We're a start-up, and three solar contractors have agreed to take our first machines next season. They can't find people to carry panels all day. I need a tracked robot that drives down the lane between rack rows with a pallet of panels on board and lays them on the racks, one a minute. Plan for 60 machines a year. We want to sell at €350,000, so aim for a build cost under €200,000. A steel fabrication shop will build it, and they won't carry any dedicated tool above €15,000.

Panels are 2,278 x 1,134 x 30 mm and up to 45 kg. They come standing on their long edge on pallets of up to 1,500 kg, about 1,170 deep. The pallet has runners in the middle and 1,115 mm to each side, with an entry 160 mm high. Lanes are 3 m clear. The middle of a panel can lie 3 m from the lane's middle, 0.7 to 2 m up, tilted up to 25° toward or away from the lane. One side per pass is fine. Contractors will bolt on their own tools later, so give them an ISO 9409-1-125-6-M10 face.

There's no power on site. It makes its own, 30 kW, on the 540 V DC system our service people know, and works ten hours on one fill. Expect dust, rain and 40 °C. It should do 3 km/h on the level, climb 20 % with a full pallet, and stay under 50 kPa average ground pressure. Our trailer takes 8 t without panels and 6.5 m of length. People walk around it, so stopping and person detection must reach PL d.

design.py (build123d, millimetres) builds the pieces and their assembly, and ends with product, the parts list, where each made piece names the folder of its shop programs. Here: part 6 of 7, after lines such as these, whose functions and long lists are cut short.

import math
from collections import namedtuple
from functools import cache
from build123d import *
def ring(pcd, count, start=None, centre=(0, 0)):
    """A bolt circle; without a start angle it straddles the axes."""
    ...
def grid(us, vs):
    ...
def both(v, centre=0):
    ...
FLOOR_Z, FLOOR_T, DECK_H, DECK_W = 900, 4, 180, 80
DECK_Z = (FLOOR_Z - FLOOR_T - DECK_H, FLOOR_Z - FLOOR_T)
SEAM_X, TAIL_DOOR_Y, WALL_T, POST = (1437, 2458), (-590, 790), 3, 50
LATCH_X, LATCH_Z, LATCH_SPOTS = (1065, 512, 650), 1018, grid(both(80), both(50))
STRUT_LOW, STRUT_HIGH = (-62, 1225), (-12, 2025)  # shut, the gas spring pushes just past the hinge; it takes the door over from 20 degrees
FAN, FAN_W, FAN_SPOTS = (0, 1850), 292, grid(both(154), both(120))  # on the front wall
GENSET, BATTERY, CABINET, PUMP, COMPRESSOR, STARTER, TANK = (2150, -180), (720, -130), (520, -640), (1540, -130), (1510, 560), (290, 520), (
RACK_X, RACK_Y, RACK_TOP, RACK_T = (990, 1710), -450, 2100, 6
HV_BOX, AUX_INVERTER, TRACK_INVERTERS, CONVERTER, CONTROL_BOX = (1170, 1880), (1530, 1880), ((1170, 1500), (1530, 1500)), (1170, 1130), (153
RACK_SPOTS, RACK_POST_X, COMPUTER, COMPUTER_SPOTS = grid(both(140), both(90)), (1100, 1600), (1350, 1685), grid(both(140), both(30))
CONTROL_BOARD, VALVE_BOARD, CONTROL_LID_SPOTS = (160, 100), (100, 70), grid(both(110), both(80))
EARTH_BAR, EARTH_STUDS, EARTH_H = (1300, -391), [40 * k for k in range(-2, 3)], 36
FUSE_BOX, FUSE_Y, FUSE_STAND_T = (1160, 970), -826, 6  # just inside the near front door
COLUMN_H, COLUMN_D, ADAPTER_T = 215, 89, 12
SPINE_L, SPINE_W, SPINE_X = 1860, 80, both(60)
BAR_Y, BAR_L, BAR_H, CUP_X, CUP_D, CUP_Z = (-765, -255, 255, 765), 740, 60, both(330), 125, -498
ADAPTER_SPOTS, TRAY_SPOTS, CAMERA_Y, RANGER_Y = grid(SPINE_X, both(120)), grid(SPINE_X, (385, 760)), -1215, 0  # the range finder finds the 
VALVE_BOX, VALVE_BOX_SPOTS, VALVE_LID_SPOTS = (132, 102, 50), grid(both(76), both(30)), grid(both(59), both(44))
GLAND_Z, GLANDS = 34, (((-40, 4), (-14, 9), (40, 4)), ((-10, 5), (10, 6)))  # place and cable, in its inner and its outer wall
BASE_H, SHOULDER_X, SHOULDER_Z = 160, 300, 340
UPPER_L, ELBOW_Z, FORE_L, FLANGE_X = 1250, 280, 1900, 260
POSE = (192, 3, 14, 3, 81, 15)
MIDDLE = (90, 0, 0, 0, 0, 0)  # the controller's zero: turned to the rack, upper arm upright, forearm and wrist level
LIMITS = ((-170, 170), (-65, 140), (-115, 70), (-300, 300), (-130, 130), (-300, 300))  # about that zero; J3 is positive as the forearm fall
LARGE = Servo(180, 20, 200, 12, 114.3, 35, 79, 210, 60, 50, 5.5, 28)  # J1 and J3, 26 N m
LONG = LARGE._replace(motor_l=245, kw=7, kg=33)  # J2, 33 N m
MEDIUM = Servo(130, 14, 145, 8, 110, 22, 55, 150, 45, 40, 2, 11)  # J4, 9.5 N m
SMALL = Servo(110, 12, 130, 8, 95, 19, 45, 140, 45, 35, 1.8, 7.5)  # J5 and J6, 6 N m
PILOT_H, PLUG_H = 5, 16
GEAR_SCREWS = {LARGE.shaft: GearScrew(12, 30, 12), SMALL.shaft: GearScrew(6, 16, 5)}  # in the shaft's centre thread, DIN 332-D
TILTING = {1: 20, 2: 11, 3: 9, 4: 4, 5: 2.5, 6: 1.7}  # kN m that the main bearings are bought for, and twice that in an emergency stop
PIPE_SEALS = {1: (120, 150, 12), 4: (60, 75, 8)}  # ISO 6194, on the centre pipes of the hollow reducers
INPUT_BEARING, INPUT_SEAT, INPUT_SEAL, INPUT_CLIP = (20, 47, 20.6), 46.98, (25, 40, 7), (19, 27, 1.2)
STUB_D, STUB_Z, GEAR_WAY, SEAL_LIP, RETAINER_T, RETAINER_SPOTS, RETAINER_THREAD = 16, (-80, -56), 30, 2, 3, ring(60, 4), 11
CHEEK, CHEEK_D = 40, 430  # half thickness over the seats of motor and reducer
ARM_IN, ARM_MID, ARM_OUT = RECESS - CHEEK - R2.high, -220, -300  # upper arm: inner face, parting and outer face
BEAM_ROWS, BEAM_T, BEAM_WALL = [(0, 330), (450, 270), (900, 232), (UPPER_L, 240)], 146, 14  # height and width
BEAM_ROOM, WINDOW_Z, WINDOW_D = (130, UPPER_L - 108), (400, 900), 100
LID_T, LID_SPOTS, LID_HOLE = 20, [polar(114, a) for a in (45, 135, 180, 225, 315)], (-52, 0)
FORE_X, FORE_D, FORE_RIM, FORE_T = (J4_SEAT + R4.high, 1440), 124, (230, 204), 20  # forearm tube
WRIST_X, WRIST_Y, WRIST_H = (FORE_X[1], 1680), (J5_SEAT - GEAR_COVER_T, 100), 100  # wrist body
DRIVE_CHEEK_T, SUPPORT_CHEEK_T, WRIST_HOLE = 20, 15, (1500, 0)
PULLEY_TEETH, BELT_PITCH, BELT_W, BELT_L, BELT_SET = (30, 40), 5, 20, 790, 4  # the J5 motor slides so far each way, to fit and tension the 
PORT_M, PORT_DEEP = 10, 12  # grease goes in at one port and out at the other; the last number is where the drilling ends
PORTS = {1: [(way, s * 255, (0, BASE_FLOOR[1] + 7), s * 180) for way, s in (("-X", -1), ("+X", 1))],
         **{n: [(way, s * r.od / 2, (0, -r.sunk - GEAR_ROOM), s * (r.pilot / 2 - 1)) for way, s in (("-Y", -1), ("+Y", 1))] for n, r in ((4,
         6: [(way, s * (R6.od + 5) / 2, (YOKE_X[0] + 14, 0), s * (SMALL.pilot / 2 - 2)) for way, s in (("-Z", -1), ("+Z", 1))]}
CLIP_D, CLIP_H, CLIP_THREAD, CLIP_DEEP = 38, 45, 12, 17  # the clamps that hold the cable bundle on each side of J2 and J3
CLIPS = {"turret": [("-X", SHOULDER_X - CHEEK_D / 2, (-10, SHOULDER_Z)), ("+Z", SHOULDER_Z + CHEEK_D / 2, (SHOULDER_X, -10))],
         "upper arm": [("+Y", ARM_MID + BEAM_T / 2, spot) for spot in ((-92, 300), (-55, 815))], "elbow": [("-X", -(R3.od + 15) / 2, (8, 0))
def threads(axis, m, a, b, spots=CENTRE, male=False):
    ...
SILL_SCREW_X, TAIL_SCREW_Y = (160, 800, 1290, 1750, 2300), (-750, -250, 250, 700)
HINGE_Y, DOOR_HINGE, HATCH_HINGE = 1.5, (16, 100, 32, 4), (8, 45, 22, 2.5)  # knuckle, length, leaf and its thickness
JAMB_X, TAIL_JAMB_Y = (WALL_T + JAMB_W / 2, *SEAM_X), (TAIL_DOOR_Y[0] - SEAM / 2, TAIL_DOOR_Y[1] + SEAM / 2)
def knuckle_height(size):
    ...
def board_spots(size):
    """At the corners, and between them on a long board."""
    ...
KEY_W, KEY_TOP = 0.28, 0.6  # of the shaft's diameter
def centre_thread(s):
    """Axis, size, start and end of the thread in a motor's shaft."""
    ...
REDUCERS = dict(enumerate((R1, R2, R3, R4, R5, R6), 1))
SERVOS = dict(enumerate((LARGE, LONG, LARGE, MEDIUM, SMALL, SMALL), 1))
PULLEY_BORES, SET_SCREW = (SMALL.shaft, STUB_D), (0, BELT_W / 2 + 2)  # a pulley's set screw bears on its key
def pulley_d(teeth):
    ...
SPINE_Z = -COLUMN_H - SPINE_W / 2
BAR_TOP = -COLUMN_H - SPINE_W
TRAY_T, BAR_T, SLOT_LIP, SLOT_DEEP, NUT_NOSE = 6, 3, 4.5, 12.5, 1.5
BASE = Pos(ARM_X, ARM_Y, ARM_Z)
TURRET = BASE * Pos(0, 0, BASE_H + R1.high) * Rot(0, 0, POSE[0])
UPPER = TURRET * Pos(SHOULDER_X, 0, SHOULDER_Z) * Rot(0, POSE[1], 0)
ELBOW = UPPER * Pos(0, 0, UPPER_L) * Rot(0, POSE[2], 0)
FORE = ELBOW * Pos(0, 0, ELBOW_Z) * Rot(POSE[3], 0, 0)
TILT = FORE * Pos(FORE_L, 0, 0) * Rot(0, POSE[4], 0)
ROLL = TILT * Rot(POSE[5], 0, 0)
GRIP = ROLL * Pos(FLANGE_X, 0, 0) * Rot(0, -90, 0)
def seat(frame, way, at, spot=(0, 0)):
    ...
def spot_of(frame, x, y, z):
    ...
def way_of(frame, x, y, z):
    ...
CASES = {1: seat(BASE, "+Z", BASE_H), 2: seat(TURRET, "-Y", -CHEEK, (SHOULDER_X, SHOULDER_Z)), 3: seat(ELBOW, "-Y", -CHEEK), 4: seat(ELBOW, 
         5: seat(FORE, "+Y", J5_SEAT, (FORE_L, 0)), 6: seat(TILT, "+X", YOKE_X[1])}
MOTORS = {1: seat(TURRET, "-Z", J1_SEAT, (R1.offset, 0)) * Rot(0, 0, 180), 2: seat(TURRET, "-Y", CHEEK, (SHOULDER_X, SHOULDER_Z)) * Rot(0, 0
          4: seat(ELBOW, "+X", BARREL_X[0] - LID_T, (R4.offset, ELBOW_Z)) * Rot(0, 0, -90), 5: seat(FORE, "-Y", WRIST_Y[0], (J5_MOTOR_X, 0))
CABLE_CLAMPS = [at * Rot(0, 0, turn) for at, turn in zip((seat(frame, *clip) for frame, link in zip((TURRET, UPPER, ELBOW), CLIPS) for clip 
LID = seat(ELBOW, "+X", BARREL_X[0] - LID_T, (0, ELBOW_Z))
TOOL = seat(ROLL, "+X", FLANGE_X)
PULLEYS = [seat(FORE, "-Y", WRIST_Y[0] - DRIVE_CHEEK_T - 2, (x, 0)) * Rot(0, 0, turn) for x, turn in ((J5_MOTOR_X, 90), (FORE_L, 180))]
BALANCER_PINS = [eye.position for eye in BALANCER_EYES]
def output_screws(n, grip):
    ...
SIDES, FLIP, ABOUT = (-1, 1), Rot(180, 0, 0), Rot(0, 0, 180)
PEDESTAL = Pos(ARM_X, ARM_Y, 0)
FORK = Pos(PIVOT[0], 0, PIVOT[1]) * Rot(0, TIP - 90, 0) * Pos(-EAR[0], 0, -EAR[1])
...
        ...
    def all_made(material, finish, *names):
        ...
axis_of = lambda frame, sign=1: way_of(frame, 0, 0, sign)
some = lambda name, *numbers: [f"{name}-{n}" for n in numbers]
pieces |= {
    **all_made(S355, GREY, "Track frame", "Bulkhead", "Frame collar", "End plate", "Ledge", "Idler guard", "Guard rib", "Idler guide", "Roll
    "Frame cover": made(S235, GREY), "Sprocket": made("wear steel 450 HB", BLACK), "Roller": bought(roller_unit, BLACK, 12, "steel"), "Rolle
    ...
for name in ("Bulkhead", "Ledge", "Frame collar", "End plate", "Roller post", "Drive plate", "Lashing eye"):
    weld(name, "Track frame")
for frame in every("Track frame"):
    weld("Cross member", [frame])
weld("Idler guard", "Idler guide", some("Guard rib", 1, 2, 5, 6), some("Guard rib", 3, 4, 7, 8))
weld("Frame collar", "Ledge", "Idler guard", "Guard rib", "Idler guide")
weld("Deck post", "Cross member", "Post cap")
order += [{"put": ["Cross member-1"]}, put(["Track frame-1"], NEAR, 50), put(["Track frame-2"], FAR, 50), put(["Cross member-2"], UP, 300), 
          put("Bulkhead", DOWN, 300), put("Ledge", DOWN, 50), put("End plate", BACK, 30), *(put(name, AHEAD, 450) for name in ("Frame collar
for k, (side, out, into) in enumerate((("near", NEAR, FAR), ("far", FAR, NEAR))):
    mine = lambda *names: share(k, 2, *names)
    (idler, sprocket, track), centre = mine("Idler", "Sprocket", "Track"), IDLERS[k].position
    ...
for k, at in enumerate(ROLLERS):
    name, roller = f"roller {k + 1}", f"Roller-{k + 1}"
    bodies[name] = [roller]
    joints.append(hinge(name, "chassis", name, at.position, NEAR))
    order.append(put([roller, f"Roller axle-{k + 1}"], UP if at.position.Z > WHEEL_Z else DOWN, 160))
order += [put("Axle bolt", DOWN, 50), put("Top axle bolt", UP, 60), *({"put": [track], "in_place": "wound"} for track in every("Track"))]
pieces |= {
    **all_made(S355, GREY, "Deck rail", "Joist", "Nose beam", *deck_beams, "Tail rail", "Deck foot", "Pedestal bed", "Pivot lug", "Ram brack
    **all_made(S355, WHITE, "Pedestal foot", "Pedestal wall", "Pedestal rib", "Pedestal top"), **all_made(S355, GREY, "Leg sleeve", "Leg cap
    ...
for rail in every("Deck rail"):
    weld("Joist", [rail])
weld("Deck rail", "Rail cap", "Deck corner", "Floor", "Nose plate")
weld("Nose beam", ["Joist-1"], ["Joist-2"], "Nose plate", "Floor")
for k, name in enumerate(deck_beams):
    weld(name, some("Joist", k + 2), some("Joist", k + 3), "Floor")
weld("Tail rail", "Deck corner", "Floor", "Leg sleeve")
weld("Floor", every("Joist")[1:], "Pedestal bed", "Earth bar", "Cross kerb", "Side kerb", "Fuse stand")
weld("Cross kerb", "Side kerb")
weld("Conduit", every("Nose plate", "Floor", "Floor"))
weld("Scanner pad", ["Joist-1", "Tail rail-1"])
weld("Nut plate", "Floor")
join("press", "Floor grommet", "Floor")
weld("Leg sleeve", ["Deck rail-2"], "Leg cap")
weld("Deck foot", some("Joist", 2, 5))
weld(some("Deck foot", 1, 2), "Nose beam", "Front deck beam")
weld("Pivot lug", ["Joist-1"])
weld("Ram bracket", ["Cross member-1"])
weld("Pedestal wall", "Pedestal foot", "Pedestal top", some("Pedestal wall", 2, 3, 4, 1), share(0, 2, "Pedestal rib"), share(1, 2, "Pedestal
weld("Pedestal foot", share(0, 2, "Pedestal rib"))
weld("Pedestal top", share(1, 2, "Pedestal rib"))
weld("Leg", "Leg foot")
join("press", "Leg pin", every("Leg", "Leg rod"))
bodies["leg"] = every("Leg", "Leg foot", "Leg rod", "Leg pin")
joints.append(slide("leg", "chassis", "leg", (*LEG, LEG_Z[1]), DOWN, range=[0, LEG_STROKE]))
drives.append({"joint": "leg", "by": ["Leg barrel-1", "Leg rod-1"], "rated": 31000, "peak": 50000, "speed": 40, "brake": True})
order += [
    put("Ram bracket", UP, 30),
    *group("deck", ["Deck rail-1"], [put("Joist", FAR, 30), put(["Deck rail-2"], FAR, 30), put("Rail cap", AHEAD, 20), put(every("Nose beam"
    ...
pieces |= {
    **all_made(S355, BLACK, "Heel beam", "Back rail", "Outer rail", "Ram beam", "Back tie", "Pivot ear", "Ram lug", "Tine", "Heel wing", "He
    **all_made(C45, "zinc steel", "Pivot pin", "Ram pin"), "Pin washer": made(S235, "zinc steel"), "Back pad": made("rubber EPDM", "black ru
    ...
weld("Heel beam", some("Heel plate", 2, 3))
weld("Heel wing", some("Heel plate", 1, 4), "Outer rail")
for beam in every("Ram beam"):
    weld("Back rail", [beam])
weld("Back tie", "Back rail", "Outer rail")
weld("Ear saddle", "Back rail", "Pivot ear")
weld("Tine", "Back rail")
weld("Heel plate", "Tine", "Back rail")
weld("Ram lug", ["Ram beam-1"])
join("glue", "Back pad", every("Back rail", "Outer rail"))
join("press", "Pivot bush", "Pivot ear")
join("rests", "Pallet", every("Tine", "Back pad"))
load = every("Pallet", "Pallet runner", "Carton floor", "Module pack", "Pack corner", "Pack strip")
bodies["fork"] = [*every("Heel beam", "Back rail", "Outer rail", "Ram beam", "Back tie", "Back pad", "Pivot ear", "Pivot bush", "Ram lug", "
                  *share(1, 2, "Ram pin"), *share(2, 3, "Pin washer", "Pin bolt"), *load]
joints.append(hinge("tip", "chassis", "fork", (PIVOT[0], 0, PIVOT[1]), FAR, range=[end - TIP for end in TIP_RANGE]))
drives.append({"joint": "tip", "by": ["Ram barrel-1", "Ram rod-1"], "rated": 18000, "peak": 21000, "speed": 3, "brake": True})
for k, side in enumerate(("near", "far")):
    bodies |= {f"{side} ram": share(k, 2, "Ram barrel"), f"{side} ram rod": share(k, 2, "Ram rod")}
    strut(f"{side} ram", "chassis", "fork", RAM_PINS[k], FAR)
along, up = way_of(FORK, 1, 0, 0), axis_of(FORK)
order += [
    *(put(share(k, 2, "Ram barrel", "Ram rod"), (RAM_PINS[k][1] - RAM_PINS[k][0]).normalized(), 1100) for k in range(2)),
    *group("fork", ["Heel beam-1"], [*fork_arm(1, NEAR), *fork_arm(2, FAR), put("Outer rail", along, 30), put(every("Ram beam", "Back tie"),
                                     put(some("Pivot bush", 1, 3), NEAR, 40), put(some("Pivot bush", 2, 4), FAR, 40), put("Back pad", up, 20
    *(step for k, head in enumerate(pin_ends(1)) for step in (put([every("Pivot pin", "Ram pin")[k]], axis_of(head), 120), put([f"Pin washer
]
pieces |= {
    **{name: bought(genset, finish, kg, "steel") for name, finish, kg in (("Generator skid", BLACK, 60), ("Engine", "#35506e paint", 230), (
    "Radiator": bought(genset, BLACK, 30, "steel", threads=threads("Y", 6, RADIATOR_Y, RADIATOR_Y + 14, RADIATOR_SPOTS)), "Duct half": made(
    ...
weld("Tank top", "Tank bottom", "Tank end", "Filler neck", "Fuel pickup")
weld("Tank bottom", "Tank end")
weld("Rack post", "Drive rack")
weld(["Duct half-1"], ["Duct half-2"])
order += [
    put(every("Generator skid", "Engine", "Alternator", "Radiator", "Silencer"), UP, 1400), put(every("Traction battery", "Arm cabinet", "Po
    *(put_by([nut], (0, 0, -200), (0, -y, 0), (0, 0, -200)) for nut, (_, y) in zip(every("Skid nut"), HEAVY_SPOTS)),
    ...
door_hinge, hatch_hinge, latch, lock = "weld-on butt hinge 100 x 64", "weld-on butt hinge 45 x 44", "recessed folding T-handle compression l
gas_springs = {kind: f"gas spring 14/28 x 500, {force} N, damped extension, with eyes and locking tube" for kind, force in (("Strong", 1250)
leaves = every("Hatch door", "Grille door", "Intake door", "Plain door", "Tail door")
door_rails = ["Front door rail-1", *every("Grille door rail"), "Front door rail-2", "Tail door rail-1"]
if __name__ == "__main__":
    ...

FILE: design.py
    pieces |= {
        **all_made(S235, WHITE, "Near sill", "Far sill", "Tail sill", "House post", "Roof rail", "Roof beam", "Roof", "Front wall", "Corner block", "Door rib", "Strut boss", "Strut lug", "Roof stringer", "Rack tie", "Corner strap",
                   "Front door rail", "Grille door rail", "Tail door rail", "Door knee", "Side eave", "Tail eave", "Pendant rebate", "Switch rebate", "Exhaust upstand",
                   "Cage upright", "Cage rail", "Cage tie", "Cage floor", "High handrail", "Low handrail"),
        **all_made(DC01, WHITE, "Near corner", "Far corner", "Corner cap", "Hatch door", "Grille door", "Intake door", "Plain door", "Tail door", "Pendant hatch", "Switch hatch", "Jamb", "Jamb web", "Firewall"),
        **all_made(S235, "#b9bcbd paint", "Stile", "Rung", "Ladder stay", "Stay pad", "Ladder rail"), **all_made("stainless steel 304", "stainless steel", "Exhaust pipe", "Exhaust tip", "Rain collar"), "Roof collar": made("rubber EPDM", "black rubber"),
        **{f"{place} seal": bought(f"self-adhesive EPDM sponge strip {size}, cut to {length}", "black rubber", material="foam")
           for place, size, length in (("Jamb", "26 x 6", 1390), ("Side", "18 x 6", 2468), ("Tail", "18 x 6", 1410), ("Pendant", "6 x 6", 2190), ("Switch", "6 x 6", 1040))},
        "Firewall grommet": bought("cable grommet for a hole of 102", "black rubber", material="rubber EPDM"),
        "Filter fan": bought("filter fan 24 V 55 W, 550 m3/h, IP55, for a cut-out of 292", "#d5d6d0 plastic", 3, "ABS", threads=threads("Z", 5, 0, 8, FAN_SPOTS)),
        "Exhaust bellows": bought("lined exhaust bellows 70 x 330, for 25 of side travel, with a band clamp at each end", "stainless steel", 1.2, "stainless steel 304"),
        "Exhaust gasket": bought("exhaust flange gasket 84 x 130 x 2, mica on a steel core", "steel", 0.05, "steel"),
        **{name: bought("large washer ISO 7093 10, 10.5 x 30 x 2.5", "zinc steel", material="steel") for name in ("Tie washer", "Strap washer")},
        **standard("ISO4017", {"Collar bolt": "M6x12", "Tie bolt": "M10x30", "Strap bolt": "M10x16"}), "Tie nut": bought("ISO7040 M10"),
        **{name: bought(door_hinge, WHITE, material="steel") for name in ("Roof hinge leaf", "Door hinge leaf")}, **{name: bought(hatch_hinge, "#55585e paint", material="steel") for name in ("Frame hinge leaf", "Hatch hinge leaf")},
        "Latch pan": bought(latch, BLACK, 0.5, "steel", threads=threads("Z", 5, 0, 7, LATCH_SPOTS)), "Latch handle": bought(latch, BLACK, 0.25, "steel"),
        "Lock body": bought(lock, "#55585e plastic", material="PA6"), "Lock cam": bought(lock, "zinc steel", material="steel"),
        **{f"{kind} strut {part}": bought(name, finish, kg, "steel") for kind, name in gas_springs.items() for part, finish, kg in (("barrel", BLACK, 0.75), ("rod", "chrome", 0.65))},
        "Strut screw": bought("shoulder screw ISO 7379 10 x 12, M8", "blackened steel", material="steel", threads=threads("Z", 8, 0, -13, male=True)),
        "Extinguisher": bought("powder fire extinguisher 4 kg", "#b8242c paint", 6.5, "steel"),
        "Beacon": bought("LED warning beacon 24 V 3.5 W on a metal stem, with satellite and radio antenna, stud M20", "#e08a1c plastic", 0.8, "aluminium", threads=threads("Z", 20, 0, -30, male=True)),
        "Lidar": bought("lidar 16 lines 24 V 8 W, Ethernet, stud M20", "#30323a paint", 1.1, "aluminium", threads=threads("Z", 20, 0, -30, male=True)),
        "Stop button": bought("emergency stop head 40, latching, M22 x 1.5", "#c0281e plastic", material="PA6", threads=threads("Z", 22, 0, -18, male=True)),
        "Contact block": bought("contact block, two break contacts 24 V 3 A, M22 x 1.5", "black plastic", material="PA6", threads=threads("Z", 22, 0, 18)),
        **standard("ISO7380", {"Corner screw": "M8x20", "Latch screw": "M5x8", "Fan screw": "M5x10"}),
    }
    weld("House post", every("Near sill") * 2 + every("Far sill") * 2 + every("Tail sill", "Near sill", "Far sill") * 2, some("Roof rail", 1, 1, 2, 2) + ["Roof beam-5", *every("Roof rail")] * 2)
    for rail in every("Roof rail"):
        weld("Roof beam", [rail])
    weld("Roof stringer", ["Roof beam-2"], ["Roof beam-3"])
    weld("Rack tie", ["Roof beam-3"])
    weld("Roof", every("Roof rail", "Roof beam", "Roof stringer", "Front wall", "Near corner", "Far corner", "High handrail", "Low handrail", "Roof hinge leaf", "Exhaust upstand"))
    weld("Front wall", [*some("House post", 1, 7), "Roof beam-1"])
    at_jambs = lambda near, far, tail: [near] * len(JAMB_X) + [far] * len(JAMB_X) + [tail] * len(TAIL_JAMB_Y)
    eaves = every("Side eave", "Tail eave")
    weld(eaves, [*every("Roof rail"), "Roof beam-5"])
    weld("Jamb", at_jambs(*eaves))
    weld("Jamb web", "Jamb", at_jambs(*every("Near sill", "Far sill", "Tail sill")))
    weld("Firewall", "Roof", every("House post")[-2:], "Near sill", "Far sill")
    join("glue", "Firewall", "Cross kerb")  # fuel-proof sealant, carried round onto the sills
    weld("Hatch door", every("Pendant rebate", "Switch rebate"))
    weld("Exhaust pipe", "Rain collar", "Exhaust tip")
    join("glue", every("Jamb seal", "Side seal", "Tail seal", "Pendant seal", "Switch seal", "Roof collar"), every("Jamb") + eaves + every("Pendant rebate", "Switch rebate", "Roof"))
    join("press", "Firewall grommet", "Firewall")
    weld("Corner block", every("Near sill", "Far sill"))
    weld("Corner cap", every("Near corner", "Far corner"))
    weld(leaves, "Door rib", door_rails, "Door knee", "Door hinge leaf")
    weld(door_rails, "Door rib", "Door knee")
    weld("Strut lug", every("House post")[:5])
    weld("Strut boss", every("Strut lug") + every("Door knee")[::2])
    weld("Hatch door", "Frame hinge leaf")
    weld("Hatch hinge leaf", every("Pendant hatch") * 3 + every("Switch hatch") * 2)
    join("snap", "Lock body", every("Pendant hatch", "Switch hatch"))
    for stile in every("Stile"):
        weld("Rung", [stile])
    weld("Ladder stay", "Stile", "Stay pad")
    weld("Ladder rail", some("Ladder stay", 2, 3, 5, 6))
    weld("Stay pad", every("Tail rail", "Near corner", "Near corner") * 2)
    weld("Cage rail", every("Cage upright")[:4], every("Cage upright")[2:])
    weld("Cage tie", some("Cage upright", 1, 5), some("Cage upright", 2, 6))
    weld("Cage upright", "Cage floor")
    weld("Far corner", some("Cage upright", 1, 2))
    join("rests", "Extinguisher", "Cage floor")
    join("clamp", "Exhaust bellows", every("Silencer", "Exhaust pipe"))
    fit_stop = lambda k, *out: [put([f"Stop button-{k + 1}"], axis_of(STOPS[k][0]), 30), put_by([f"Contact block-{k + 1}"], axis_of(STOPS[k][0], -1) * 150, *out)]
    from_outside = lambda names, places: [put([name], way_of(at, 0, -1, 0), 150) for name, at in zip(names, places)]
    order += [
        put("Exhaust bellows", UP, 60),
        *group("house", ["Roof rail-1"], [put("Roof beam", FAR, 30), put(["Roof rail-2"], FAR, 30), put(every("Roof stringer", "Rack tie", "House post"), DOWN, 60), put("Firewall", DOWN, 60), put(every("Near sill", "Far sill", "Tail sill"), DOWN, 30), put("Roof", UP, 30), put("Front wall", AHEAD, 30),
                                          put(["Corner block-1"], NEAR, 40), put(["Corner block-2"], FAR, 40), put(every("High handrail", "Low handrail", "Exhaust upstand"), UP, 30),
                                          *from_outside(eaves, EAVES), *from_outside(every("Jamb web"), JAMBS), *from_outside(every("Jamb"), JAMBS),
                                          *(put([f"{name}-{k + 1}"], way_of(d.at, 1, 0, 0), 30) for k, d in enumerate(DOORS) for name in ("Strut lug", "Strut boss")),
                                          put(["Beacon-1", "Lidar-1"], UP, 50), put("Roof washer", DOWN, 40), put("Roof nut", DOWN, 40), *fit_stop(1, (0, -250, 0)), *fit_stop(2, (0, 250, 0)),
                                          put("Filter fan", AHEAD, 150), put(every("Fan screw", "Firewall grommet"), BACK, 25)], UP, 1500),
        put_by(every("Tie washer"), (0, 0, 35), (0, -800, 0)), put_by(every("Tie bolt"), (0, 0, 35), (0, -800, 0)), put_by(every("Tie nut"), (0, 0, -30), (0, 100, 0), (0, 0, 100), (0, -900, 0)),
        *from_outside(every("Side seal", "Tail seal"), EAVES), *from_outside(every("Jamb seal"), JAMBS), put("Roof collar", UP, 30),
        *(put_by(every("Sill screw")[k:-len(TAIL_SCREW_Y):2], (0, 0, 90), (0, 250 * s, 0)) for k, s in enumerate(SIDES)), put_by(every("Sill screw")[-len(TAIL_SCREW_Y):], (0, 0, 90), (250, 0, 0)),
        *group("duct", ["Duct half-1"], [put(["Duct half-2"], NEAR, 250)], NEAR, 260), put("Duct screw", NEAR, 260),
    ]
    hatches = [("pendant hatch", every("Pendant hatch") + some("Hatch hinge leaf", 1, 2, 3)), ("switch hatch", every("Switch hatch") + some("Hatch hinge leaf", 4, 5))]
    for k, (d, leaf) in enumerate(zip(DOORS, leaves)):
        mine = lambda *names: share(k, len(DOORS), *names)
        door, out, along = d.name + " door", axis_of(LATCHES[k]), way_of(d.at, 1, 0, 0)
        boss, screws = f"Strut boss-{len(DOORS) + k + 1}", some("Strut screw", k + 1, len(DOORS) + k + 1)
        gas = [f"{d.strut} strut {part}-{[other.strut for other in DOORS[:k + 1]].count(d.strut)}" for part in ("barrel", "rod")]
        bodies |= {door: [leaf, door_rails[k], boss, screws[1], *mine("Door rib", "Door knee", "Door hinge leaf", "Latch pan", "Latch screw")], d.name + " latch": mine("Latch handle"), d.name + " strut": gas[:1], d.name + " strut rod": gas[1:]}
        joints += [hinge(door, "chassis", door, spot_of(DOOR_HINGES[2 * k], 0, 0, knuckle_height(DOOR_HINGE)), -along, range=[0, door_swing()], after={d.name + " latch": 90}, holds_by=gas),
                   hinge(d.name + " latch", door, d.name + " latch", LATCHES[k].position, out, holds_by=mine("Latch handle", "Latch pan"))]
        stops.append({"joint": door, "at": door_swing(), "between": gas})
        strut(d.name + " strut", door, "chassis", STRUT_PINS[k], along)
        steps = [put(mine("Door rib"), -out, 100), put([door_rails[k]], -out, 150), put(mine("Door knee"), -out, 150), put([boss], along, 30), put_by(mine("Latch pan", "Latch handle"), out * 25, (0, 0, 28), out * 40), put(mine("Latch screw"), -out, 15)]
        if k == 0:
            steps += [put(every("Pendant rebate", "Switch rebate"), -out, 80), put(every("Pendant hatch", "Switch hatch"), out, 20), *(put(share(j, 5, "Frame hinge leaf", "Hatch hinge leaf"), out, 20) for j in range(5)),
                      put(every("Pendant seal", "Switch seal"), -out, 20), *(put(share(j, 2, "Lock body", "Lock cam"), -out, 30) for j in range(2))]
        to_corner = (0, -300, 0) if d.name == "tail" else (SEAM_X[1] + 100 - STRUT_PINS[k][0].X, 0, 0)
        order += [{"group": door, "steps": [{"put": [leaf]}, *steps, put(gas, along, 40), put(screws[1:], along, 40)]}, put_by(["@" + door], (0, 0, 15), out * 300),
                  *(put(share(2 * k + j, 2 * len(DOORS), "Roof hinge leaf", "Door hinge leaf"), UP, 30) for j in range(2)), put_by(screws[:1], along * 40, (0, 0, 1950 - STRUT_LOW[1]), to_corner, out * 300)]
    bodies["near front door"] += every("Frame hinge leaf", "Pendant rebate", "Switch rebate", "Pendant seal", "Switch seal")
    for k, (name, copies_of) in enumerate(hatches):
        bodies |= {name: [*copies_of, f"Lock body-{k + 1}"], name + " lock": [f"Lock cam-{k + 1}"]}
        joints += [hinge(name, "near front door", name, spot_of(HATCH_LEAVES[3 * k], 0, 0, knuckle_height(HATCH_HINGE)), BACK, range=[0, 180], after={name + " lock": 180}, holds_by="hand"),
                   hinge(name + " lock", name, name + " lock", LOCKS[k].position, NEAR, holds_by=share(k, 2, "Lock cam", "Lock body"))]
    order += [
        *group("near corner", ["Near corner-1"], fit_stop(3), (1, -1, 0), 250), *group("far corner", ["Far corner-1"], [*fit_stop(0), put("Corner strap", AHEAD, 20), put("Strap washer", BACK, 20), put("Strap bolt", BACK, 30)], (1, 1, 0), 250),
        put(["Corner screw-1"], NEAR, 30), put(["Corner screw-2"], FAR, 30), put("Corner cap", UP, 300),
        put("Exhaust gasket", UP, 30), *group("exhaust", ["Exhaust pipe-1"], [put("Rain collar", DOWN, 100), put("Exhaust tip", BACK, 30)], UP, 300), put("Collar bolt", UP, 20),
        *group("ladder", ["Stile-1"], [put("Rung", FAR, 20), put(["Stile-2"], FAR, 20), put("Ladder stay", AHEAD, 20), put("Ladder rail", AHEAD, 80), put("Stay pad", AHEAD, 20)], BACK, 30),
        *group("cage", ["Cage floor-1"], [put("Cage upright", UP, 20), put(every("Cage rail")[:4] + every("Cage rail")[8:12], NEAR, 40), put(every("Cage rail")[4:8] + every("Cage rail")[12:], FAR, 40),
                                          put(share(0, 2, "Cage tie"), AHEAD, 40), put(share(1, 2, "Cage tie"), BACK, 40)], BACK, 30),
        put("Extinguisher", UP, 900),
    ]

    # ---- Gripper
    cup, module = "suction cup 125 on a spring plunger M16, 50 stroke", "solar module 2278 x 1134 x 30, glass on both sides"
    pieces |= {
        **all_made(AL6061, "aluminium", "Column flange", "Column", "Adapter plate", "Cross bar", "Camera boom"), "Spine": made("aluminium 6063-T6", "aluminium"), "Valve tray": made("aluminium 5052-H32", "aluminium"),
        **all_made("aluminium 5052-H32", "#1b2233 paint", "Valve hood", "Hood side"), "Valve board": made("FR4", "green plastic"), "Tool dowel": bought("ISO2338 10x20"), "Stem nut": bought("ISO4032 M16"),
        "Stem sleeve": bought("spacer 17 x 24 x 54", "aluminium", material="aluminium"), "Hood screw": bought("ISO7380 M8x12"),
        "Slot nut": bought("slot nut M8 for slot 10, with spring ball", "zinc steel", material="steel", threads=threads("Z", 8, -NUT_NOSE, 0.5 - SLOT_DEEP)),
        "Cup stem": bought(cup, "steel", 0.3, "steel", threads=threads("Z", 16, BAR_TOP + 22, BAR_TOP - BAR_H, male=True)), "Suction cup": bought(cup, "black rubber", material="rubber NBR"),
        "Ejector": bought("compact ejector 24 V, -85 kPa, 190 l/min, with valves, filter, check valve and air-saving vacuum switch", "#2f5d9b plastic", 0.55, "PA6"),
        "Valve box": bought("die-cast enclosure 132 x 102 x 54, IP66, with flange and cable glands", "#9a9ea3 paint", 0.4, "aluminium",
                            threads=threads("Z", 3, 10, 2, board_spots(VALVE_BOARD)) + threads("Z", 4, VALVE_BOX[2], VALVE_BOX[2] - 14, VALVE_LID_SPOTS)),
        "Valve lid": bought("lid of die-cast enclosure 132 x 102, with its cord", "#9a9ea3 paint", 0.14, "aluminium"),
        "Camera": bought("stereo camera with light 24 V 12 W, Ethernet", BLACK, 0.9, "aluminium"), "Range finder": bought("laser range finder 24 V, 4 to 20 mA", BLACK, 0.2, "aluminium"),
        "Module frame": bought(module, "#3a3a40 paint", 3, "aluminium", prop=True), "Module glass": bought(module, "#6b4f36 paint", 29, "glass", prop=True),
        **standard("ISO4762", {"Tool screw": "M10x30", "Adapter screw": "M8x22", "Bar screw": "M8x14", "Tray screw": "M8x16", "Sensor screw": "M8x16", "Ejector screw": "M4x10", "Valve lid screw": "M4x16", "Boom screw": "M8x20"}),
    }
    weld("Column", "Column flange", "Adapter plate")
    weld("Hood side", "Valve hood")
    join("press", "Tool dowel", "Tool flange")
    gripper = every("Column flange", "Column", "Adapter plate", "Tool dowel", "Tool screw", "Spine", "Slot nut", "Adapter screw", "Cross bar", "Bar screw", "Cup stem", "Suction cup", "Stem sleeve", "Stem nut", "Valve tray", "Tray screw", "Ejector",
                    "Ejector screw", "Valve box", "Valve lid", "Valve lid screw", "Camera boom", "Boom screw", "Valve board", "Valve hood", "Hood side", "Hood screw", "Camera", "Range finder", "Sensor screw", "Module frame", "Module glass") + every("Board screw")[-4:]
    up, along, across = axis_of(GRIP), way_of(GRIP, 0, 1, 0), way_of(GRIP, 1, 0, 0)

    fit_gripper = [
        put("Tool dowel", -up, 20), *group("column", ["Column-1"], [put("Column flange", up, 20), put("Adapter plate", -up, 20)], -up, 30), put("Tool screw", -up, 260),
        *group("suction frame", ["Cross bar-1"], [
            put("Spine", up, 20), put("Slot nut", along, SPINE_L), put(every("Cross bar")[1:], -up, 20), put("Bar screw", -up, 90), put(every("Stem sleeve")[::2], -across, 60), put(every("Stem sleeve")[1::2], across, 60),
            *(put(share(k, len(CUPS), "Cup stem", "Suction cup"), -up, 130) for k in range(len(CUPS))), put("Stem nut", up, 60),
            put("Camera boom", up, 20), put("Boom screw", up, 25), put(every("Camera", "Range finder"), -up, 20), put("Sensor screw", -up, 25),
            put("Valve tray", up, 20), put(every("Tray screw", "Ejector", "Valve box"), up, 25), put(every("Ejector screw", "Valve board"), up, 60),
            put(every("Board screw")[-4:], up, 60), put("Valve lid", up, 20), put("Valve lid screw", up, 25), *group("hood", ["Valve hood-1"], [put("Hood side", up, 20)], up, 280),
            put(share(0, 2, "Hood screw"), -across, 20), put(share(1, 2, "Hood screw"), across, 20)], -up, 260),
        put("Adapter screw", up, 30),
    ]

    # ---- Arm
    SIZE = dict(enumerate(("Large", "Long", "Large", "Medium", "Small", "Small"), 1))
    NUMBER = dict(enumerate((1, 1, 2, 1, 1, 2), 1))
    servo = lambda n, *parts: [f"{SIZE[n]} servo {part}-{NUMBER[n]}" for part in parts or ("stator", "brake", "encoder", "rotor")]
    servo_screws = lambda n: share(n - 1, 3, "Large servo screw") if n < 4 else every("Slot screw", "Slot washer", "Motor nut") if n == 5 else every(f"{SIZE[n]} servo screw")
    motor = lambda n: servo(n, "stator", "brake", "encoder") + servo_screws(n)
    case = lambda n: every(f"J{n} reducer case", f"J{n} lip seal", f"J{n} O-ring", f"J{n} case screw")
    output = lambda n: every(f"J{n} reducer output", f"J{n} output screw")
    reducer = lambda n: every(f"J{n} reducer case", f"J{n} lip seal", f"J{n} O-ring", f"J{n} reducer output")  # its input gear comes loose with it
    gear_screw = lambda n: "Small gear screw-1" if n == 6 else f"Large gear screw-{n}"
    ports = lambda n: share(list(PORTS).index(n), len(PORTS), "Port plug")
    at_input = lambda n, *names: share(n - 4, 2, *names)
    cover = lambda n: [f"J{n} gear cover-1", *ports(n), *at_input(n, "Input seal", "Input bearing outer ring", "Bearing retainer", "Retainer screw")]
    pinion = lambda n: [f"J{n} input gear-1", *at_input(n, "Input bearing inner ring", "Input circlip")]

    for size, s in (("Large", LARGE), ("Long", LONG), ("Medium", MEDIUM), ("Small", SMALL)):
        name = f"AC servo motor {s.kw} kW 400 V, {s.frame} flange, 24 V spring brake, multi-turn absolute encoder, shaft seal"
        for part, finish, part_of_mass in (("stator", BLACK, 0.6), ("rotor", "steel", 0.24), ("brake", BLACK, 0.14), ("encoder", "#b3261e plastic", 0.02)):
            pieces[f"{size} servo {part}"] = bought(name, finish, s.kg * part_of_mass, "steel")
        if s.shaft in GEAR_SCREWS:
            pieces[f"{size} servo rotor"]["threads"] = threads(*centre_thread(s))
    for n, r in REDUCERS.items():
        name = f"{'hollow ' if r.hole else ''}cycloidal reducer {r.nm} N m, {r.ratio}:1, with angular-contact main bearings for {TILTING[n]} kN m, {'centre pipe, ' if r.hole else ''}seals and input gear"
        pieces |= {f"J{n} reducer case": bought(name, "blackened steel", 0.35 * r.kg, "steel"), f"J{n} input gear": bought(name, "steel", material="steel"),
                   f"J{n} reducer output": bought(name, "steel", 0.63 * r.kg, "steel", threads=threads("Z", r.out_m, r.high, r.high - 2 * r.out_m, r.out_spots)),
                   f"J{n} lip seal": bought(name, "#5a2c24 rubber", material="rubber FKM"), f"J{n} O-ring": bought(name, "black rubber", material="rubber NBR")}
    balancer, bearing = "nitrogen balancer cylinder 85/40 x 322 with accumulator 3 l, pulling 22 to 32 kN at 50 to 73 bar, a sealed PTFE-lined spherical plain bearing GE 25 in each eye", "deep groove ball bearing 61920-2RS, 100 x 140 x 20"
    straps = ("Skirt strap", "Waist strap", "Hood strap", "Cuff strap", "Boot strap")
    jacket = lambda part, kg: bought(f"robot dust jacket, {part}, gathered coated fabric with zip and drawcords, made to measure", CLOTH, kg, "fabric")
    pieces |= {
        **{name: made(IRON, ORANGE) for name in ("Arm base", "Turret", "Upper arm", "Elbow housing")},
        **{name: made(A356, ORANGE) for name in ("Forearm tube", "Wrist body", "Tilt housing")},
        **{name: made(AL6061, ORANGE) for name in ("Motor lid", "Drive cheek", "Support cheek", "J4 gear cover", "J5 gear cover")},
        **{name: made(C45, "zinc steel") for name in ("Drive shaft", "Trunnion", "Tool flange")},
        "Belt guard": made(DC01, BLACK), "Bearing retainer": made(S235, "zinc steel"), "Retainer screw": bought("ISO7380 M5x12"),
        **{f"Input bearing {part} ring": bought("double-row angular-contact ball bearing 3204-2RS, 20 x 47 x 20.6", "steel", kg, "steel") for part, kg in (("inner", 0.05), ("outer", 0.11))},
        **{name: bought("rotary shaft seal ISO 6194 {} x {} x {}".format(*size), "#5a2c24 rubber", material="rubber FKM") for name, size in (("Input seal", INPUT_SEAL), ("J1 pipe seal", PIPE_SEALS[1]), ("J4 pipe seal", PIPE_SEALS[4]))},
        "Input circlip": bought("shaft circlip DIN 471 20 x 1.2", "blackened steel", material="spring steel"),
        "Port plug": bought("socket pipe plug M10 x 8", "zinc steel", material="steel", threads=threads("Z", PORT_M, 0, -8, male=True)),
        "Stop pin": made(C45, "zinc steel"), "Lid dowel": bought("ISO2338 10x28"), "Wrist dowel": bought("ISO2338 12x30"),
        "Cable clamp": bought("hinged cable clamp 38, rubber-lined, stud M10", "zinc steel", 0.12, "steel", threads=threads("Z", 10, 0, -CLIP_THREAD, male=True)),
        "Window grommet": bought("edge grommet for a hole of 102", "black rubber", material="rubber EPDM"),
        "Foot dowel": bought("ISO2338 20x50"), "Cheek dowel": bought("ISO2338 10x28"),
        "Grease plug": bought("screw plug DIN 908 M10", "zinc steel", material="steel", threads=threads("Z", 10, 0, -8, male=True)),
        "Balancer barrel": bought(balancer, BLACK, 20, "steel"), "Balancer rod": bought(balancer, "chrome", 7, "steel"),
        **{f"Eye bearing {part} ring": bought(balancer, "steel", material="steel") for part in ("inner", "outer")},
        "Eye washer": bought("support washer DIN 988 25 x 35 x 2", "steel", material="spring steel"),
        "Balancer pin": bought("shoulder screw ISO 7379 25 x 60, M20, 12.9", "blackened steel", material="steel", threads=threads("Z", 20, 0, -27, male=True)),
        **{name: bought(f"bellows coupling 30 N m with slit clamp hubs {d}/22 and a keyway in one end", "steel", 0.35, "steel") for name, d in (("Coupling", MEDIUM.shaft), ("Pinion coupling", STUB_D))},
        **{name: bought(f"timing pulley HTD 5M, {teeth} teeth, 20 mm belt, bore {d} with keyway", "steel", material="steel", threads=threads("Y", 5, pulley_d(teeth) / 2, KEY_TOP * d, [SET_SCREW]))
           for name, teeth, d in zip(("Motor pulley", "Reducer pulley"), PULLEY_TEETH, PULLEY_BORES)}, "Pulley screw": bought("ISO4026 M5x8"),
        "Wrist belt": bought("timing belt HTD 5M, 20 wide, 790 long", "black rubber", material="rubber"),
        "Wrist bearing inner ring": bought(bearing, "steel", 0.3, "steel"), "Wrist bearing outer ring": bought(bearing, "steel", 0.55, "steel"),
        "Jacket skirt": jacket("skirt", 2.6), "Jacket hood": jacket("sleeve and elbow hood", 3.8), "Jacket forearm": jacket("forearm sleeve", 0.7), "Jacket boot": jacket("wrist boot", 0.6),
        **{name: bought("webbing strap 14 wide with cam buckle", CLOTH, material="fabric") for name in straps},
        **standard("ISO4762", {
            "Foot bolt": "M20x65", "Large servo screw": "M12x40", "Medium servo screw": "M8x30", "Small servo screw": "M8x30", "Slot screw": "M8x45", "Lid screw": "M10x35", "Wrist screw": "M10x35",
            "Drive cheek screw": "M12x45", "Support cheek screw": "M12x40", "Trunnion screw": "M8x22", "Large gear screw": "M12x30", "Small gear screw": "M6x16",
            "J1 case screw": "M12x65", "J2 case screw": "M12x60", "J3 case screw": "M10x50", "J4 case screw": "M10x80", "J5 case screw": "M8x75", "J6 case screw": "M8x35",
            "J1 output screw": "M16x65", "J2 output screw": "M16x65", "J3 output screw": "M12x60", "J4 output screw": "M10x35", "J5 output screw": "M10x40", "J6 output screw": "M8x35"}),
        "Guard screw": bought("ISO7380 M6x12"), "Slot washer": bought("ISO7089 M8"), "Motor nut": bought("ISO4032 M8"),
    }
    bodies |= {
        "turret": ["Turret-1", *output(1), *motor(1), *motor(2), *case(2), *share(0, 2, "Grease plug", "Balancer pin", "Eye washer", "Eye bearing inner ring"), "Jacket skirt-1", "Skirt strap-1", "Stop pin-2", *some("Cable clamp", 1, 2)],
        "upper arm": ["Upper arm-1", *output(2), *output(3), *share(1, 2, "Balancer pin", "Eye washer", "Eye bearing inner ring"), "Waist strap-1", *some("Cable clamp", 3, 4), *every("Window grommet")],
        "elbow": ["Elbow housing-1", *motor(3), *motor(4), *case(3), *case(4), *share(1, 2, "Grease plug"), *cover(4), "Cable clamp-5", *every("J4 pipe seal", "Motor lid", "Lid screw", "Lid dowel", "Jacket hood", "Hood strap")],
        "forearm": [*output(4), *motor(5), *case(5), *cover(5), *every("Forearm tube", "Wrist body", "Wrist screw", "Wrist dowel", "Drive cheek", "Support cheek", "Drive cheek screw", "Support cheek screw", "Cheek dowel", "Wrist belt",
                                                            "Belt guard", "Guard screw", "Trunnion", "Trunnion screw", "Wrist bearing inner ring", "Jacket forearm", "Jacket boot", "Cuff strap")],
        "wrist": ["Tilt housing-1", "Wrist bearing outer ring-1", "Boot strap-1", *output(5), *motor(6), *case(6), *ports(6)],
        "gripper": ["Tool flange-1", *output(6), *gripper],
        "balancer": ["Balancer barrel-1", "Eye bearing outer ring-1"], "balancer rod": ["Balancer rod-1", "Eye bearing outer ring-2"],
        **{f"J{n} rotor": [*servo(n, "rotor"), f"J{n} input gear-1", gear_screw(n)] for n in (1, 2, 3, 6)},
        "J4 rotor": [*servo(4, "rotor"), *every("Coupling", "Drive shaft", "Pinion coupling"), *pinion(4)],
        "J5 rotor": [*servo(5, "rotor"), "Motor pulley-1", "Pulley screw-1"], "J5 input": [*pinion(5), "Reducer pulley-1", "Pulley screw-2"],
    }
    chain = ["chassis", "turret", "upper arm", "elbow", "forearm", "wrist", "gripper"]
    carrier_of = dict(enumerate(("turret", "turret", "elbow", "elbow", "forearm", "wrist"), 1))
    arm_axes = [(TURRET, (0, 0, 1)), (UPPER, (0, 1, 0)), (ELBOW, (0, 1, 0)), (FORE * Pos(FORE_X[0], 0, 0), (1, 0, 0)), (TILT, (0, 1, 0)), (ROLL * Pos(FLANGE_X, 0, 0), (1, 0, 0))]
    ratings = [(4200, 12000, 100), (6500, 17500, 90), (4900, 12000, 90), (970, 2900, 130), (820, 2400, 120), (460, 1400, 190)]  # motor torque x ratio x 0.85, at most the reducer's
    for n, ((frame, axis), (rated, peak, speed)) in enumerate(zip(arm_axes, ratings), 1):
        joints += [hinge(f"J{n}", chain[n - 1], chain[n], frame.position, way_of(frame, *axis), range=[end + MIDDLE[n - 1] - POSE[n - 1] for end in LIMITS[n - 1]]),
                   hinge(f"J{n} rotor", carrier_of[n], f"J{n} rotor", MOTORS[n].position, axis_of(MOTORS[n]))]
        couples.append({"follows": "J5 input" if n == 5 else f"J{n} rotor", "drive": f"J{n}", "ratio": -REDUCERS[n].ratio, "between": [f"J{n} input gear-1", f"J{n} reducer output-1"], "unit": True})
        drives.append({"joint": f"J{n}", "by": servo(n, "stator", "rotor"), "rated": rated, "peak": peak, "speed": speed, "brake": True})
    joints.append(hinge("J5 input", "forearm", "J5 input", CASES[5].position, axis_of(MOTORS[5])))
    couples.append({"follows": "J5 rotor", "drive": "J5 input", "between": ["Motor pulley-1", "Reducer pulley-1"], "belt": "Wrist belt-1"})
    strut("balancer", "turret", "upper arm", BALANCER_PINS, way_of(TURRET, 0, 1, 0))
    join("press", "Eye bearing outer ring", every("Balancer barrel", "Balancer rod"))
    joins += [*([dowel, "Arm base-1", "press"] for dowel in every("Foot dowel")), *([dowel, "Wrist body-1", "press"] for dowel in every("Cheek dowel")),
              ["Wrist bearing outer ring-1", "Tilt housing-1", "press"], ["Wrist bearing inner ring-1", "Trunnion-1", "press"]]
    join("clamp", every("Coupling", "Pinion coupling"), [*servo(4, "rotor"), "Drive shaft-1", "Drive shaft-1", "J4 input gear-1"])  # on the bench, and on the pinion through the key hole
    for name in ("Input seal", "Input bearing outer ring"):
        join("press", name, every("J4 gear cover", "J5 gear cover"))
    for kind, name in (("press", "Input bearing inner ring"), ("snap", "Input circlip")):
        join(kind, name, every("J4 input gear", "J5 input gear"))
    join("press", every("J1 pipe seal", "J4 pipe seal", "Stop pin"), every("Arm base", "J4 gear cover", "Arm base", "Turret"))
    join("press", *([f"J{n} {part}-1" for n in REDUCERS] for part in ("lip seal", "reducer case")))
    for name, link in (("Lid dowel", "Elbow housing"), ("Wrist dowel", "Wrist body"), ("Window grommet", "Upper arm")):
        join("press", name, link)
    join("tie", every(*straps), every("Turret", "Upper arm", "J4 gear cover", "Forearm tube", "J6 reducer case"))
    join("sew", every("Jacket skirt", "Jacket hood", "Jacket boot"), every("Skirt strap", "Waist strap", "Waist strap", "Hood strap", "Jacket forearm", "Boot strap"))
    join("sew", "Jacket forearm", "Cuff strap")
    slings = [["Jacket skirt-1", "turret", "upper arm"], ["Jacket hood-1", "elbow", "upper arm"], ["Jacket boot-1", "forearm", "wrist"]]

    def fit_reducer(n):
        return [put(reducer(n), axis_of(CASES[n]), 150), put(f"J{n} case screw", axis_of(CASES[n]), 80)]

    def fit_ports(n, frame):
        return [put([plug], axis_of(seat(frame, *port[:3])), 20) for plug, port in zip(ports(n), PORTS[n])]

    def fit_covered_reducer(n):
        """On the bench the input gear gets its bearing and goes into the cover; the cover then goes onto the reducer."""
        front, back = axis_of(CASES[n]), axis_of(CASES[n], -1)
        seals = [put(at_input(n, "Input seal"), back, 40), *[put("J4 pipe seal", front, 40)] * (n == 4), *fit_ports(n, CASES[n])]
        on_gear = [put(at_input(n, "Input bearing outer ring", "Input bearing inner ring"), back, 70), put(at_input(n, "Input circlip"), back, 50)]
        in_cover = [*seals, *group(f"J{n} pinion", pinion(n)[:1], on_gear, back, 80), *(put(at_input(n, name), back, 50) for name in ("Bearing retainer", "Retainer screw"))]
        return [*group(f"J{n} gear", reducer(n), group(f"J{n} cover", cover(n)[:1], in_cover, back, 100), front, 150), put(f"J{n} case screw", front, 90)]

    def fit_motor(n, travel=130):
        """The input gear is pushed onto the shaft and screwed fast on the bench, and goes into mesh as the motor is fitted."""
        front, back = axis_of(MOTORS[n]), axis_of(MOTORS[n], -1)
        return [*group(f"J{n} drive", servo(n), [put(f"J{n} input gear", front, 80), put([gear_screw(n)], front, 60)], back, travel), put(servo_screws(n), back, 45)]

    left, right = way_of(FORE, 0, 1, 0), way_of(FORE, 0, -1, 0)
    order += [
        put("Foot dowel", UP, 60), put("Arm base", UP, 60), put("Foot bolt", UP, 80), put(["J1 pipe seal-1", "Stop pin-1"], UP, 80), *fit_ports(1, BASE),
        *fit_reducer(1), *group("turret", ["Turret-1"], [put(["Stop pin-2"], DOWN, 70)], UP, 200), put("J1 output screw", UP, 90), *fit_motor(1),
        *fit_reducer(2), *fit_motor(2), put(share(0, 2, "Grease plug"), axis_of(CASES[2], -1), 20), put("Upper arm", axis_of(CASES[2]), 60), put("J2 output screw", axis_of(CASES[2]), 200),
        put(every("Balancer barrel", "Balancer rod", "Eye bearing inner ring", "Eye bearing outer ring"), axis_of(CASES[2]), 100),
        put("Eye washer", axis_of(CASES[2]), 20), put("Balancer pin", axis_of(CASES[2]), 120),
        {"group": "elbow", "steps": [
            {"put": ["Elbow housing-1"]}, *fit_reducer(3), *fit_motor(3), put(share(1, 2, "Grease plug"), axis_of(CASES[3], -1), 20), *fit_covered_reducer(4),
            put("Lid dowel", axis_of(LID, -1), 30), put("Motor lid", axis_of(LID, -1), 300), put("Lid screw", axis_of(LID, -1), 45),
            *group("J4 drive", servo(4), [put([part], axis_of(LID), 50) for part in ("Coupling-1", "Drive shaft-1", "Pinion coupling-1")], axis_of(LID, -1), 1000), put(servo_screws(4), axis_of(LID, -1), 45)]},
        put(["@elbow"], axis_of(CASES[3], -1), 60), put("J3 output screw", axis_of(CASES[3]), 200),
        put("Forearm tube", axis_of(CASES[4]), 40), *put_round(every("J4 output screw"), output_screws(4, FORE_T), 45, FORE.position),
        *group("wrist body", ["Wrist body-1"], [put("Wrist dowel", axis_of(CASES[4], -1), 30)], axis_of(CASES[4]), 40),
        *put_round(every("Wrist screw"), WRIST_SCREWS, 45, FORE.position), put(share(0, 2, "Cheek dowel"), right, 30), put(share(1, 2, "Cheek dowel"), left, 30),
        {"group": "wrist", "steps": [
            {"put": ["Drive cheek-1"]}, *fit_covered_reducer(5), put(servo(5), left, 100), put("Slot washer", right, 10), put("Slot screw", right, 50), put("Motor nut", left, 20), put("Tilt housing", left, 40), put("J5 output screw", left, 220),
            put(["Wrist bearing outer ring-1", "Wrist bearing inner ring-1"], left, 40), *fit_reducer(6), *fit_motor(6, 280), *fit_ports(6, TILT),
            put("Tool flange", axis_of(TOOL), 40), put("J6 output screw", axis_of(TOOL), 60), put(["Motor pulley-1", "Reducer pulley-1"], right, 50),
            *(put([screw], way_of(pulley, 0, 1, 0), 30) for screw, pulley in zip(every("Pulley screw"), PULLEYS)), {"put": ["Wrist belt-1"], "in_place": "wound"}]},
        put(["@wrist"], right, 300), put("Drive cheek screw", right, 60), put("Belt guard", right, 60), put("Guard screw", right, 20),
        put("Support cheek", left, 40), put("Support cheek screw", left, 60), put("Trunnion", left, 60), put("Trunnion screw", left, 30),
        *(put([clamp], axis_of(at), 30) for clamp, at in zip(every("Cable clamp"), CABLE_CLAMPS)), put("Window grommet", axis_of(CASES[2], -1), 30),
        *fit_gripper, *({"put": [part], "in_place": "tied"} for part in every(*straps, "Jacket skirt", "Jacket hood", "Jacket forearm", "Jacket boot")),
        put(load, axis_of(FORK), 1300), put(every("Module frame", "Module glass"), axis_of(GRIP, -1), 30),
    ]

    # ---- Electrics
    # 540 V DC, 200 A fuse: traction battery (168 cells) to the high-voltage box (orange, 50 mm2), which watches the insulation.
    #   The generator (400 V, 47 A) feeds the charger, and that a fused way of the box: 56 A up to 538 V, 30 kW from there to 597 V, then constant voltage, as the battery's management asks over CAN.
    #   From the box, each with its contactor and fuse: two track inverters (60 A peak, 10 mm2), the mains inverter (47 A) and the DC converter (6 A).
    #   Each track inverter feeds its final drive's motor, brake and resolver through one hybrid cable.
    # 400 V three-phase, 36 A: mains inverter, with a breaker for each, to the arm cabinet (22 A), the power pack (8 A) and the compressor (3.5 A).
    #   The cabinet's six servo stages feed motor, brake and encoder of J1 to J3 (55 A peak, 6 mm2) and of J4 to J6 (18 A peak, 1.5 mm2), a hybrid cable each.
    # 24 V, 110 A: DC converter, buffered by the starter battery, to the engine's starter and to the feed fuse (35 mm2); from that fuse, 40 A, to the fuse box (6 mm2). Its ways, each with a cable of its own:
    #   computer with lidar and sonars (2.6 A, fuse 5), control board (2 A, fuse 5), safety controller with its coils and scanners (3.6 A, fuse 7.5), radio receiver (0.2 A, fuse 2),
    #   filter fan (2.3 A, fuse 5), mains inverter's fan (1.3 A, fuse 3).
    #   Ethernet joins the computer to lidar, camera and arm cabinet. It reads satellites, and has one CAN for battery, charger and control board, one for the radio, and one for the sonars alone.
    #   The control board reads the rams' stroke sensors (J5), commands inverters, valves and generator over CAN (J3), and switches beacon and marker lamps (J6).
    #   It sends 24 V (1 A, fuse 2) and CAN up the arm to the valve board, which drives both ejectors and feeds camera and range finder.
    # Stop circuit: the four buttons, the radio's stop and both scanners each open two channels of the safety controller; so does a lost radio link. The tail scanner's field takes in the foot of the ladder.
    #   A two-channel mode switch on the transmitter picks the fields: for travel, for laying, or for loading, which leaves out the fork's room.
    #   The controller stays off until the fields are clear and the operator, outside them, presses and lets go the reset on the transmitter. It has a two-channel output, with
    #   feedback, for the arm cabinet's stop, each track inverter's safe torque off, their contactors and the hydraulic valves: all brakes close and the rams lock.
    #   The control board only reads its state. The ejectors' check valves keep the vacuum.
    # Earth: rack, battery case, cabinet, alternator and the 24 V minus each have a stud of the earth bar.
    cables = []
    POWER, SIGNAL, DATA, STOP, HOSE, AIR, EARTH = "#e06a1c rubber", "#55585e rubber", "#2f8f6a rubber", "#d8c21c rubber", "black rubber", "#2f6fc4 plastic", "#7fae2c rubber"

    def lay(d, finish, *corners, bend=None):
        """A cable along straight runs with rounded corners; a corner is a point of the chassis, or (body, point)."""
        corners = [c if isinstance(c[0], str) else ("chassis", Vector(*c)) for c in corners]
        runs = [q[1] - p[1] for p, q in zip(corners, corners[1:])]
        through = [[corners[0][0], corners[0][1], runs[0]]]
        for (body, at), a, b in zip(corners[1:], runs, runs[1:]):
            r = min(bend or 7 * d, 0.48 * a.length, 0.48 * b.length)
            through += [[body, at - a.normalized() * r, a], [body, at + b.normalized() * r, b]]
        through.append([corners[-1][0], corners[-1][1], runs[-1]])
        cables.append({"d": d, "finish": finish, "through": [[body, list(at), list(way.normalized())] for body, at, way in through]})

    def square(start, *moves):
        """Corners along the axes: each move is a letter and the coordinate that it goes to."""
        corners = [tuple(start)]
        for letter, to in zip(moves[::2], moves[1::2]):
            corners.append(tuple(to if a == letter else v for a, v in zip("xyz", corners[-1])))
        return corners

    def carried(body, frame, corners, shift=(0, 0, 0)):
        return [(body, spot_of(frame, *(Vector(*c) + Vector(*shift)))) for c in corners]

    def socket(n):
        s = SERVOS[n]
        return carried(carrier_of[n], MOTORS[n], [(0, s.frame / 2 + PLUG_H - 4 + out, 10 - s.motor_l + 0.05 * s.frame) for out in (70 if n < 5 else 40, 0)])

    # The middle line of the bundle, stretch by stretch. It twists on the axes of J1 and J4, and hangs in a loop between the clamps on either side of J2 and of J3.
    rise_x, over_z, loop_y, elbow_x = SHOULDER_X - CHEEK_D / 2 - CLIP_H, SHOULDER_Z + CHEEK_D / 2 + CLIP_H, ARM_MID + BEAM_T / 2 + CLIP_H, CLIPS["elbow"][0][1] - CLIP_H
    bundle = [carried("chassis", PEDESTAL, [(0, -480, 1640), (0, 0, 1640)]) + carried("turret", TURRET, [(0, 0, 160)]),
              carried("turret", TURRET, [(rise_x, -10, 255), (rise_x, -10, 425), (120, 75, over_z), (SHOULDER_X, 75, over_z), (SHOULDER_X, loop_y, over_z), (-10, loop_y, 520)])
              + carried("upper arm", UPPER, [*square((-320, loop_y, 300), "x", 0, "z", WINDOW_Z[0], "y", ARM_MID, "z", WINDOW_Z[1], "y", loop_y), (-143, loop_y, 679), (-350, loop_y, 700), (-360, loop_y, 1050)])
              + carried("elbow", ELBOW, [(elbow_x, 8, -85), (elbow_x, 8, 85)]),
              carried("elbow", ELBOW, [(elbow_x, LID_HOLE[0], ELBOW_Z), (220, LID_HOLE[0], ELBOW_Z), (600, 0, ELBOW_Z)]) + carried("forearm", FORE, [(FORE_X[1] - 40, 0, 0)]),
              carried("forearm", FORE, [(WRIST_HOLE[0] - 4, 0, 0), (WRIST_HOLE[0] - 4, 160, 0), (FORE_L - 130, 160, 0)])]

    def up_the_arm(spot, stretches):
        """A lead that keeps that spot in the bundle's section round every corner, for so many stretches."""
        way, offset, lead = sum(bundle[:stretches], []), Vector(spot[0], 0, spot[1]), []
        runs = [(q[1] - p[1]).normalized() for p, q in zip(way, way[1:])]
        for (body, at), a, b in zip(way, runs[:1] + runs, runs + runs[-1:]):
            mitre = offset - a * (offset.dot(a + b) / a.dot(a + b))
            lead.append((body, at + mitre))
            offset = mitre - b * mitre.dot(b)
        return lead

    SOCKET_Z, CEILING, TEES = FLOOR_Z + 985, 2150, ((420, 668), (470, 620))
    UNDER, CHARGER_Y = DECK_Z[0] - 6, CHARGER.position.Y + 50  # along the underside of the joists, between the tracks; the plane of the charger's plugs
    FACE, TERMINALS, BEHIND = RACK_Y - 70, RACK_Y - 29, RACK_Y + 56  # the planes of the plugs on the rack, on the control board and on the computer
    terminal = lambda x, edge=-1: (CONTROL_BOX[0] + x, TERMINALS, CONTROL_BOX[1] + edge * (CONTROL_BOARD[1] / 2 - 5))
    stud_of = lambda k: (EARTH_BAR[0] + EARTH_STUDS[k], EARTH_BAR[1], FLOOR_Z + EARTH_H)
    from_cabinet = lambda k: square((CABINET[0] - 60 + 24 * k, CABINET[1] + 150, SOCKET_Z), "z", SOCKET_Z + 90, "y", -150)
    leads = ring(26, 6, 0)  # six thin ones round that of J3; those of J1 and J2 lie beside them
    for n, spot, stretches, d in ((1, (0, -26), 1, 15), (2, (0, 26), 1, 15), (3, (0, 0), 2, 15), (4, leads[0], 2, 10), (5, leads[1], 3, 10)):
        lay(d, POWER, *from_cabinet(n), *up_the_arm(spot, stretches), *carried("turret", TURRET, [(20, 150, 220)] * (n == 2)), *carried("forearm", FORE, [(WRIST_X[0] + 42, 0, 0)] * (n == 5)), *socket(n), bend=70)
    lay(10, POWER, *from_cabinet(6), *up_the_arm(leads[2], 4), *carried("forearm", FORE, [(FORE_L, 160, 0)]), *socket(6)[1:], bend=70)
    round_the_column = lambda s: carried("wrist", TILT, [(60, 140, s), (FLANGE_X - 15, 128, s)]) + carried("gripper", GRIP, square((160, 100, s - 70), "y", -130, "x", -160, "y", 240, "x", 2 * s))
    on_gripper = lambda start, *moves: carried("gripper", GRIP, square(start, *moves))
    gland_z, board_z = TRAY_T - COLUMN_H + GLAND_Z, TRAY_T - COLUMN_H + 14
    behind = lambda unit, side, z: (unit[0] + 125 * side, BEHIND, unit[1] + z)
    fused = lambda side, z: (FUSE_BOX[0] + 125 * side, FUSE_Y - 28, FUSE_BOX[1] + z)
    lay(9, SIGNAL, *square(terminal(-44), "z", 990, "y", -500, "x", 1320, "z", 1300, "x", 935, "z", 1560, "y", -100), *up_the_arm(leads[3], 4), *round_the_column(-7),
        *on_gripper((-14, 520, -125)), *on_gripper((-14, 585, gland_z), "y", 660, "z", board_z), bend=70)
    lay(10, AIR, *square((COMPRESSOR[0], COMPRESSOR[1] - 290, FLOOR_Z + 160), "y", 200, "z", 1500, "x", 1250, "y", -30), (960, -30, 1620), *up_the_arm(leads[4], 4), *round_the_column(7),
        *carried("gripper", GRIP, [(14, 400, -98), (-15, 470, -165), (30, 470, -165)]), bend=70)
    lay(7, DATA, *square(behind(COMPUTER, -1, 25), "x", 1040, "y", -150), *up_the_arm(leads[5], 4), *round_the_column(17)[:4], *on_gripper((0, -330, -120)), *on_gripper((0, -480, -235), "y", CAMERA_Y + 30), bend=70)
    lay(10, AIR, *carried("gripper", GRIP, [(-30, 520, -175), (30, 520, -175)]))
    for x, y in grid(CUP_X, BAR_Y):  # each ejector serves the end cups of its side and the middle cups of the other: either four are centred on the module, and hold 2.9 kN at -60 kPa
        k, s = BAR_Y.index(y), math.copysign(1, x)
        ejector = s if k in (0, 3) else -s
        lay(8, AIR, *on_gripper((50 * ejector, 448, -195 + 10 * k), "y", 335 - 20 * ((k + 2) % 4) + 5 * s, "x", s * (200 + 10 * k), "y", y, "x", x, "z", BAR_TOP + 48))
    for x in both(40):
        lay(4, SIGNAL, *on_gripper((x, 685, board_z), "z", gland_z, "y", 552))
    lay(6, SIGNAL, *on_gripper((10, 700, board_z), "z", gland_z, "y", 825, "z", SPINE_Z + 8, "y", CAMERA_Y + 30))
    lay(5, SIGNAL, *on_gripper((-10, 700, board_z), "z", gland_z, "y", 810, "z", SPINE_Z, "y", 100, "z", BAR_TOP - 30, "y", RANGER_Y + 16))
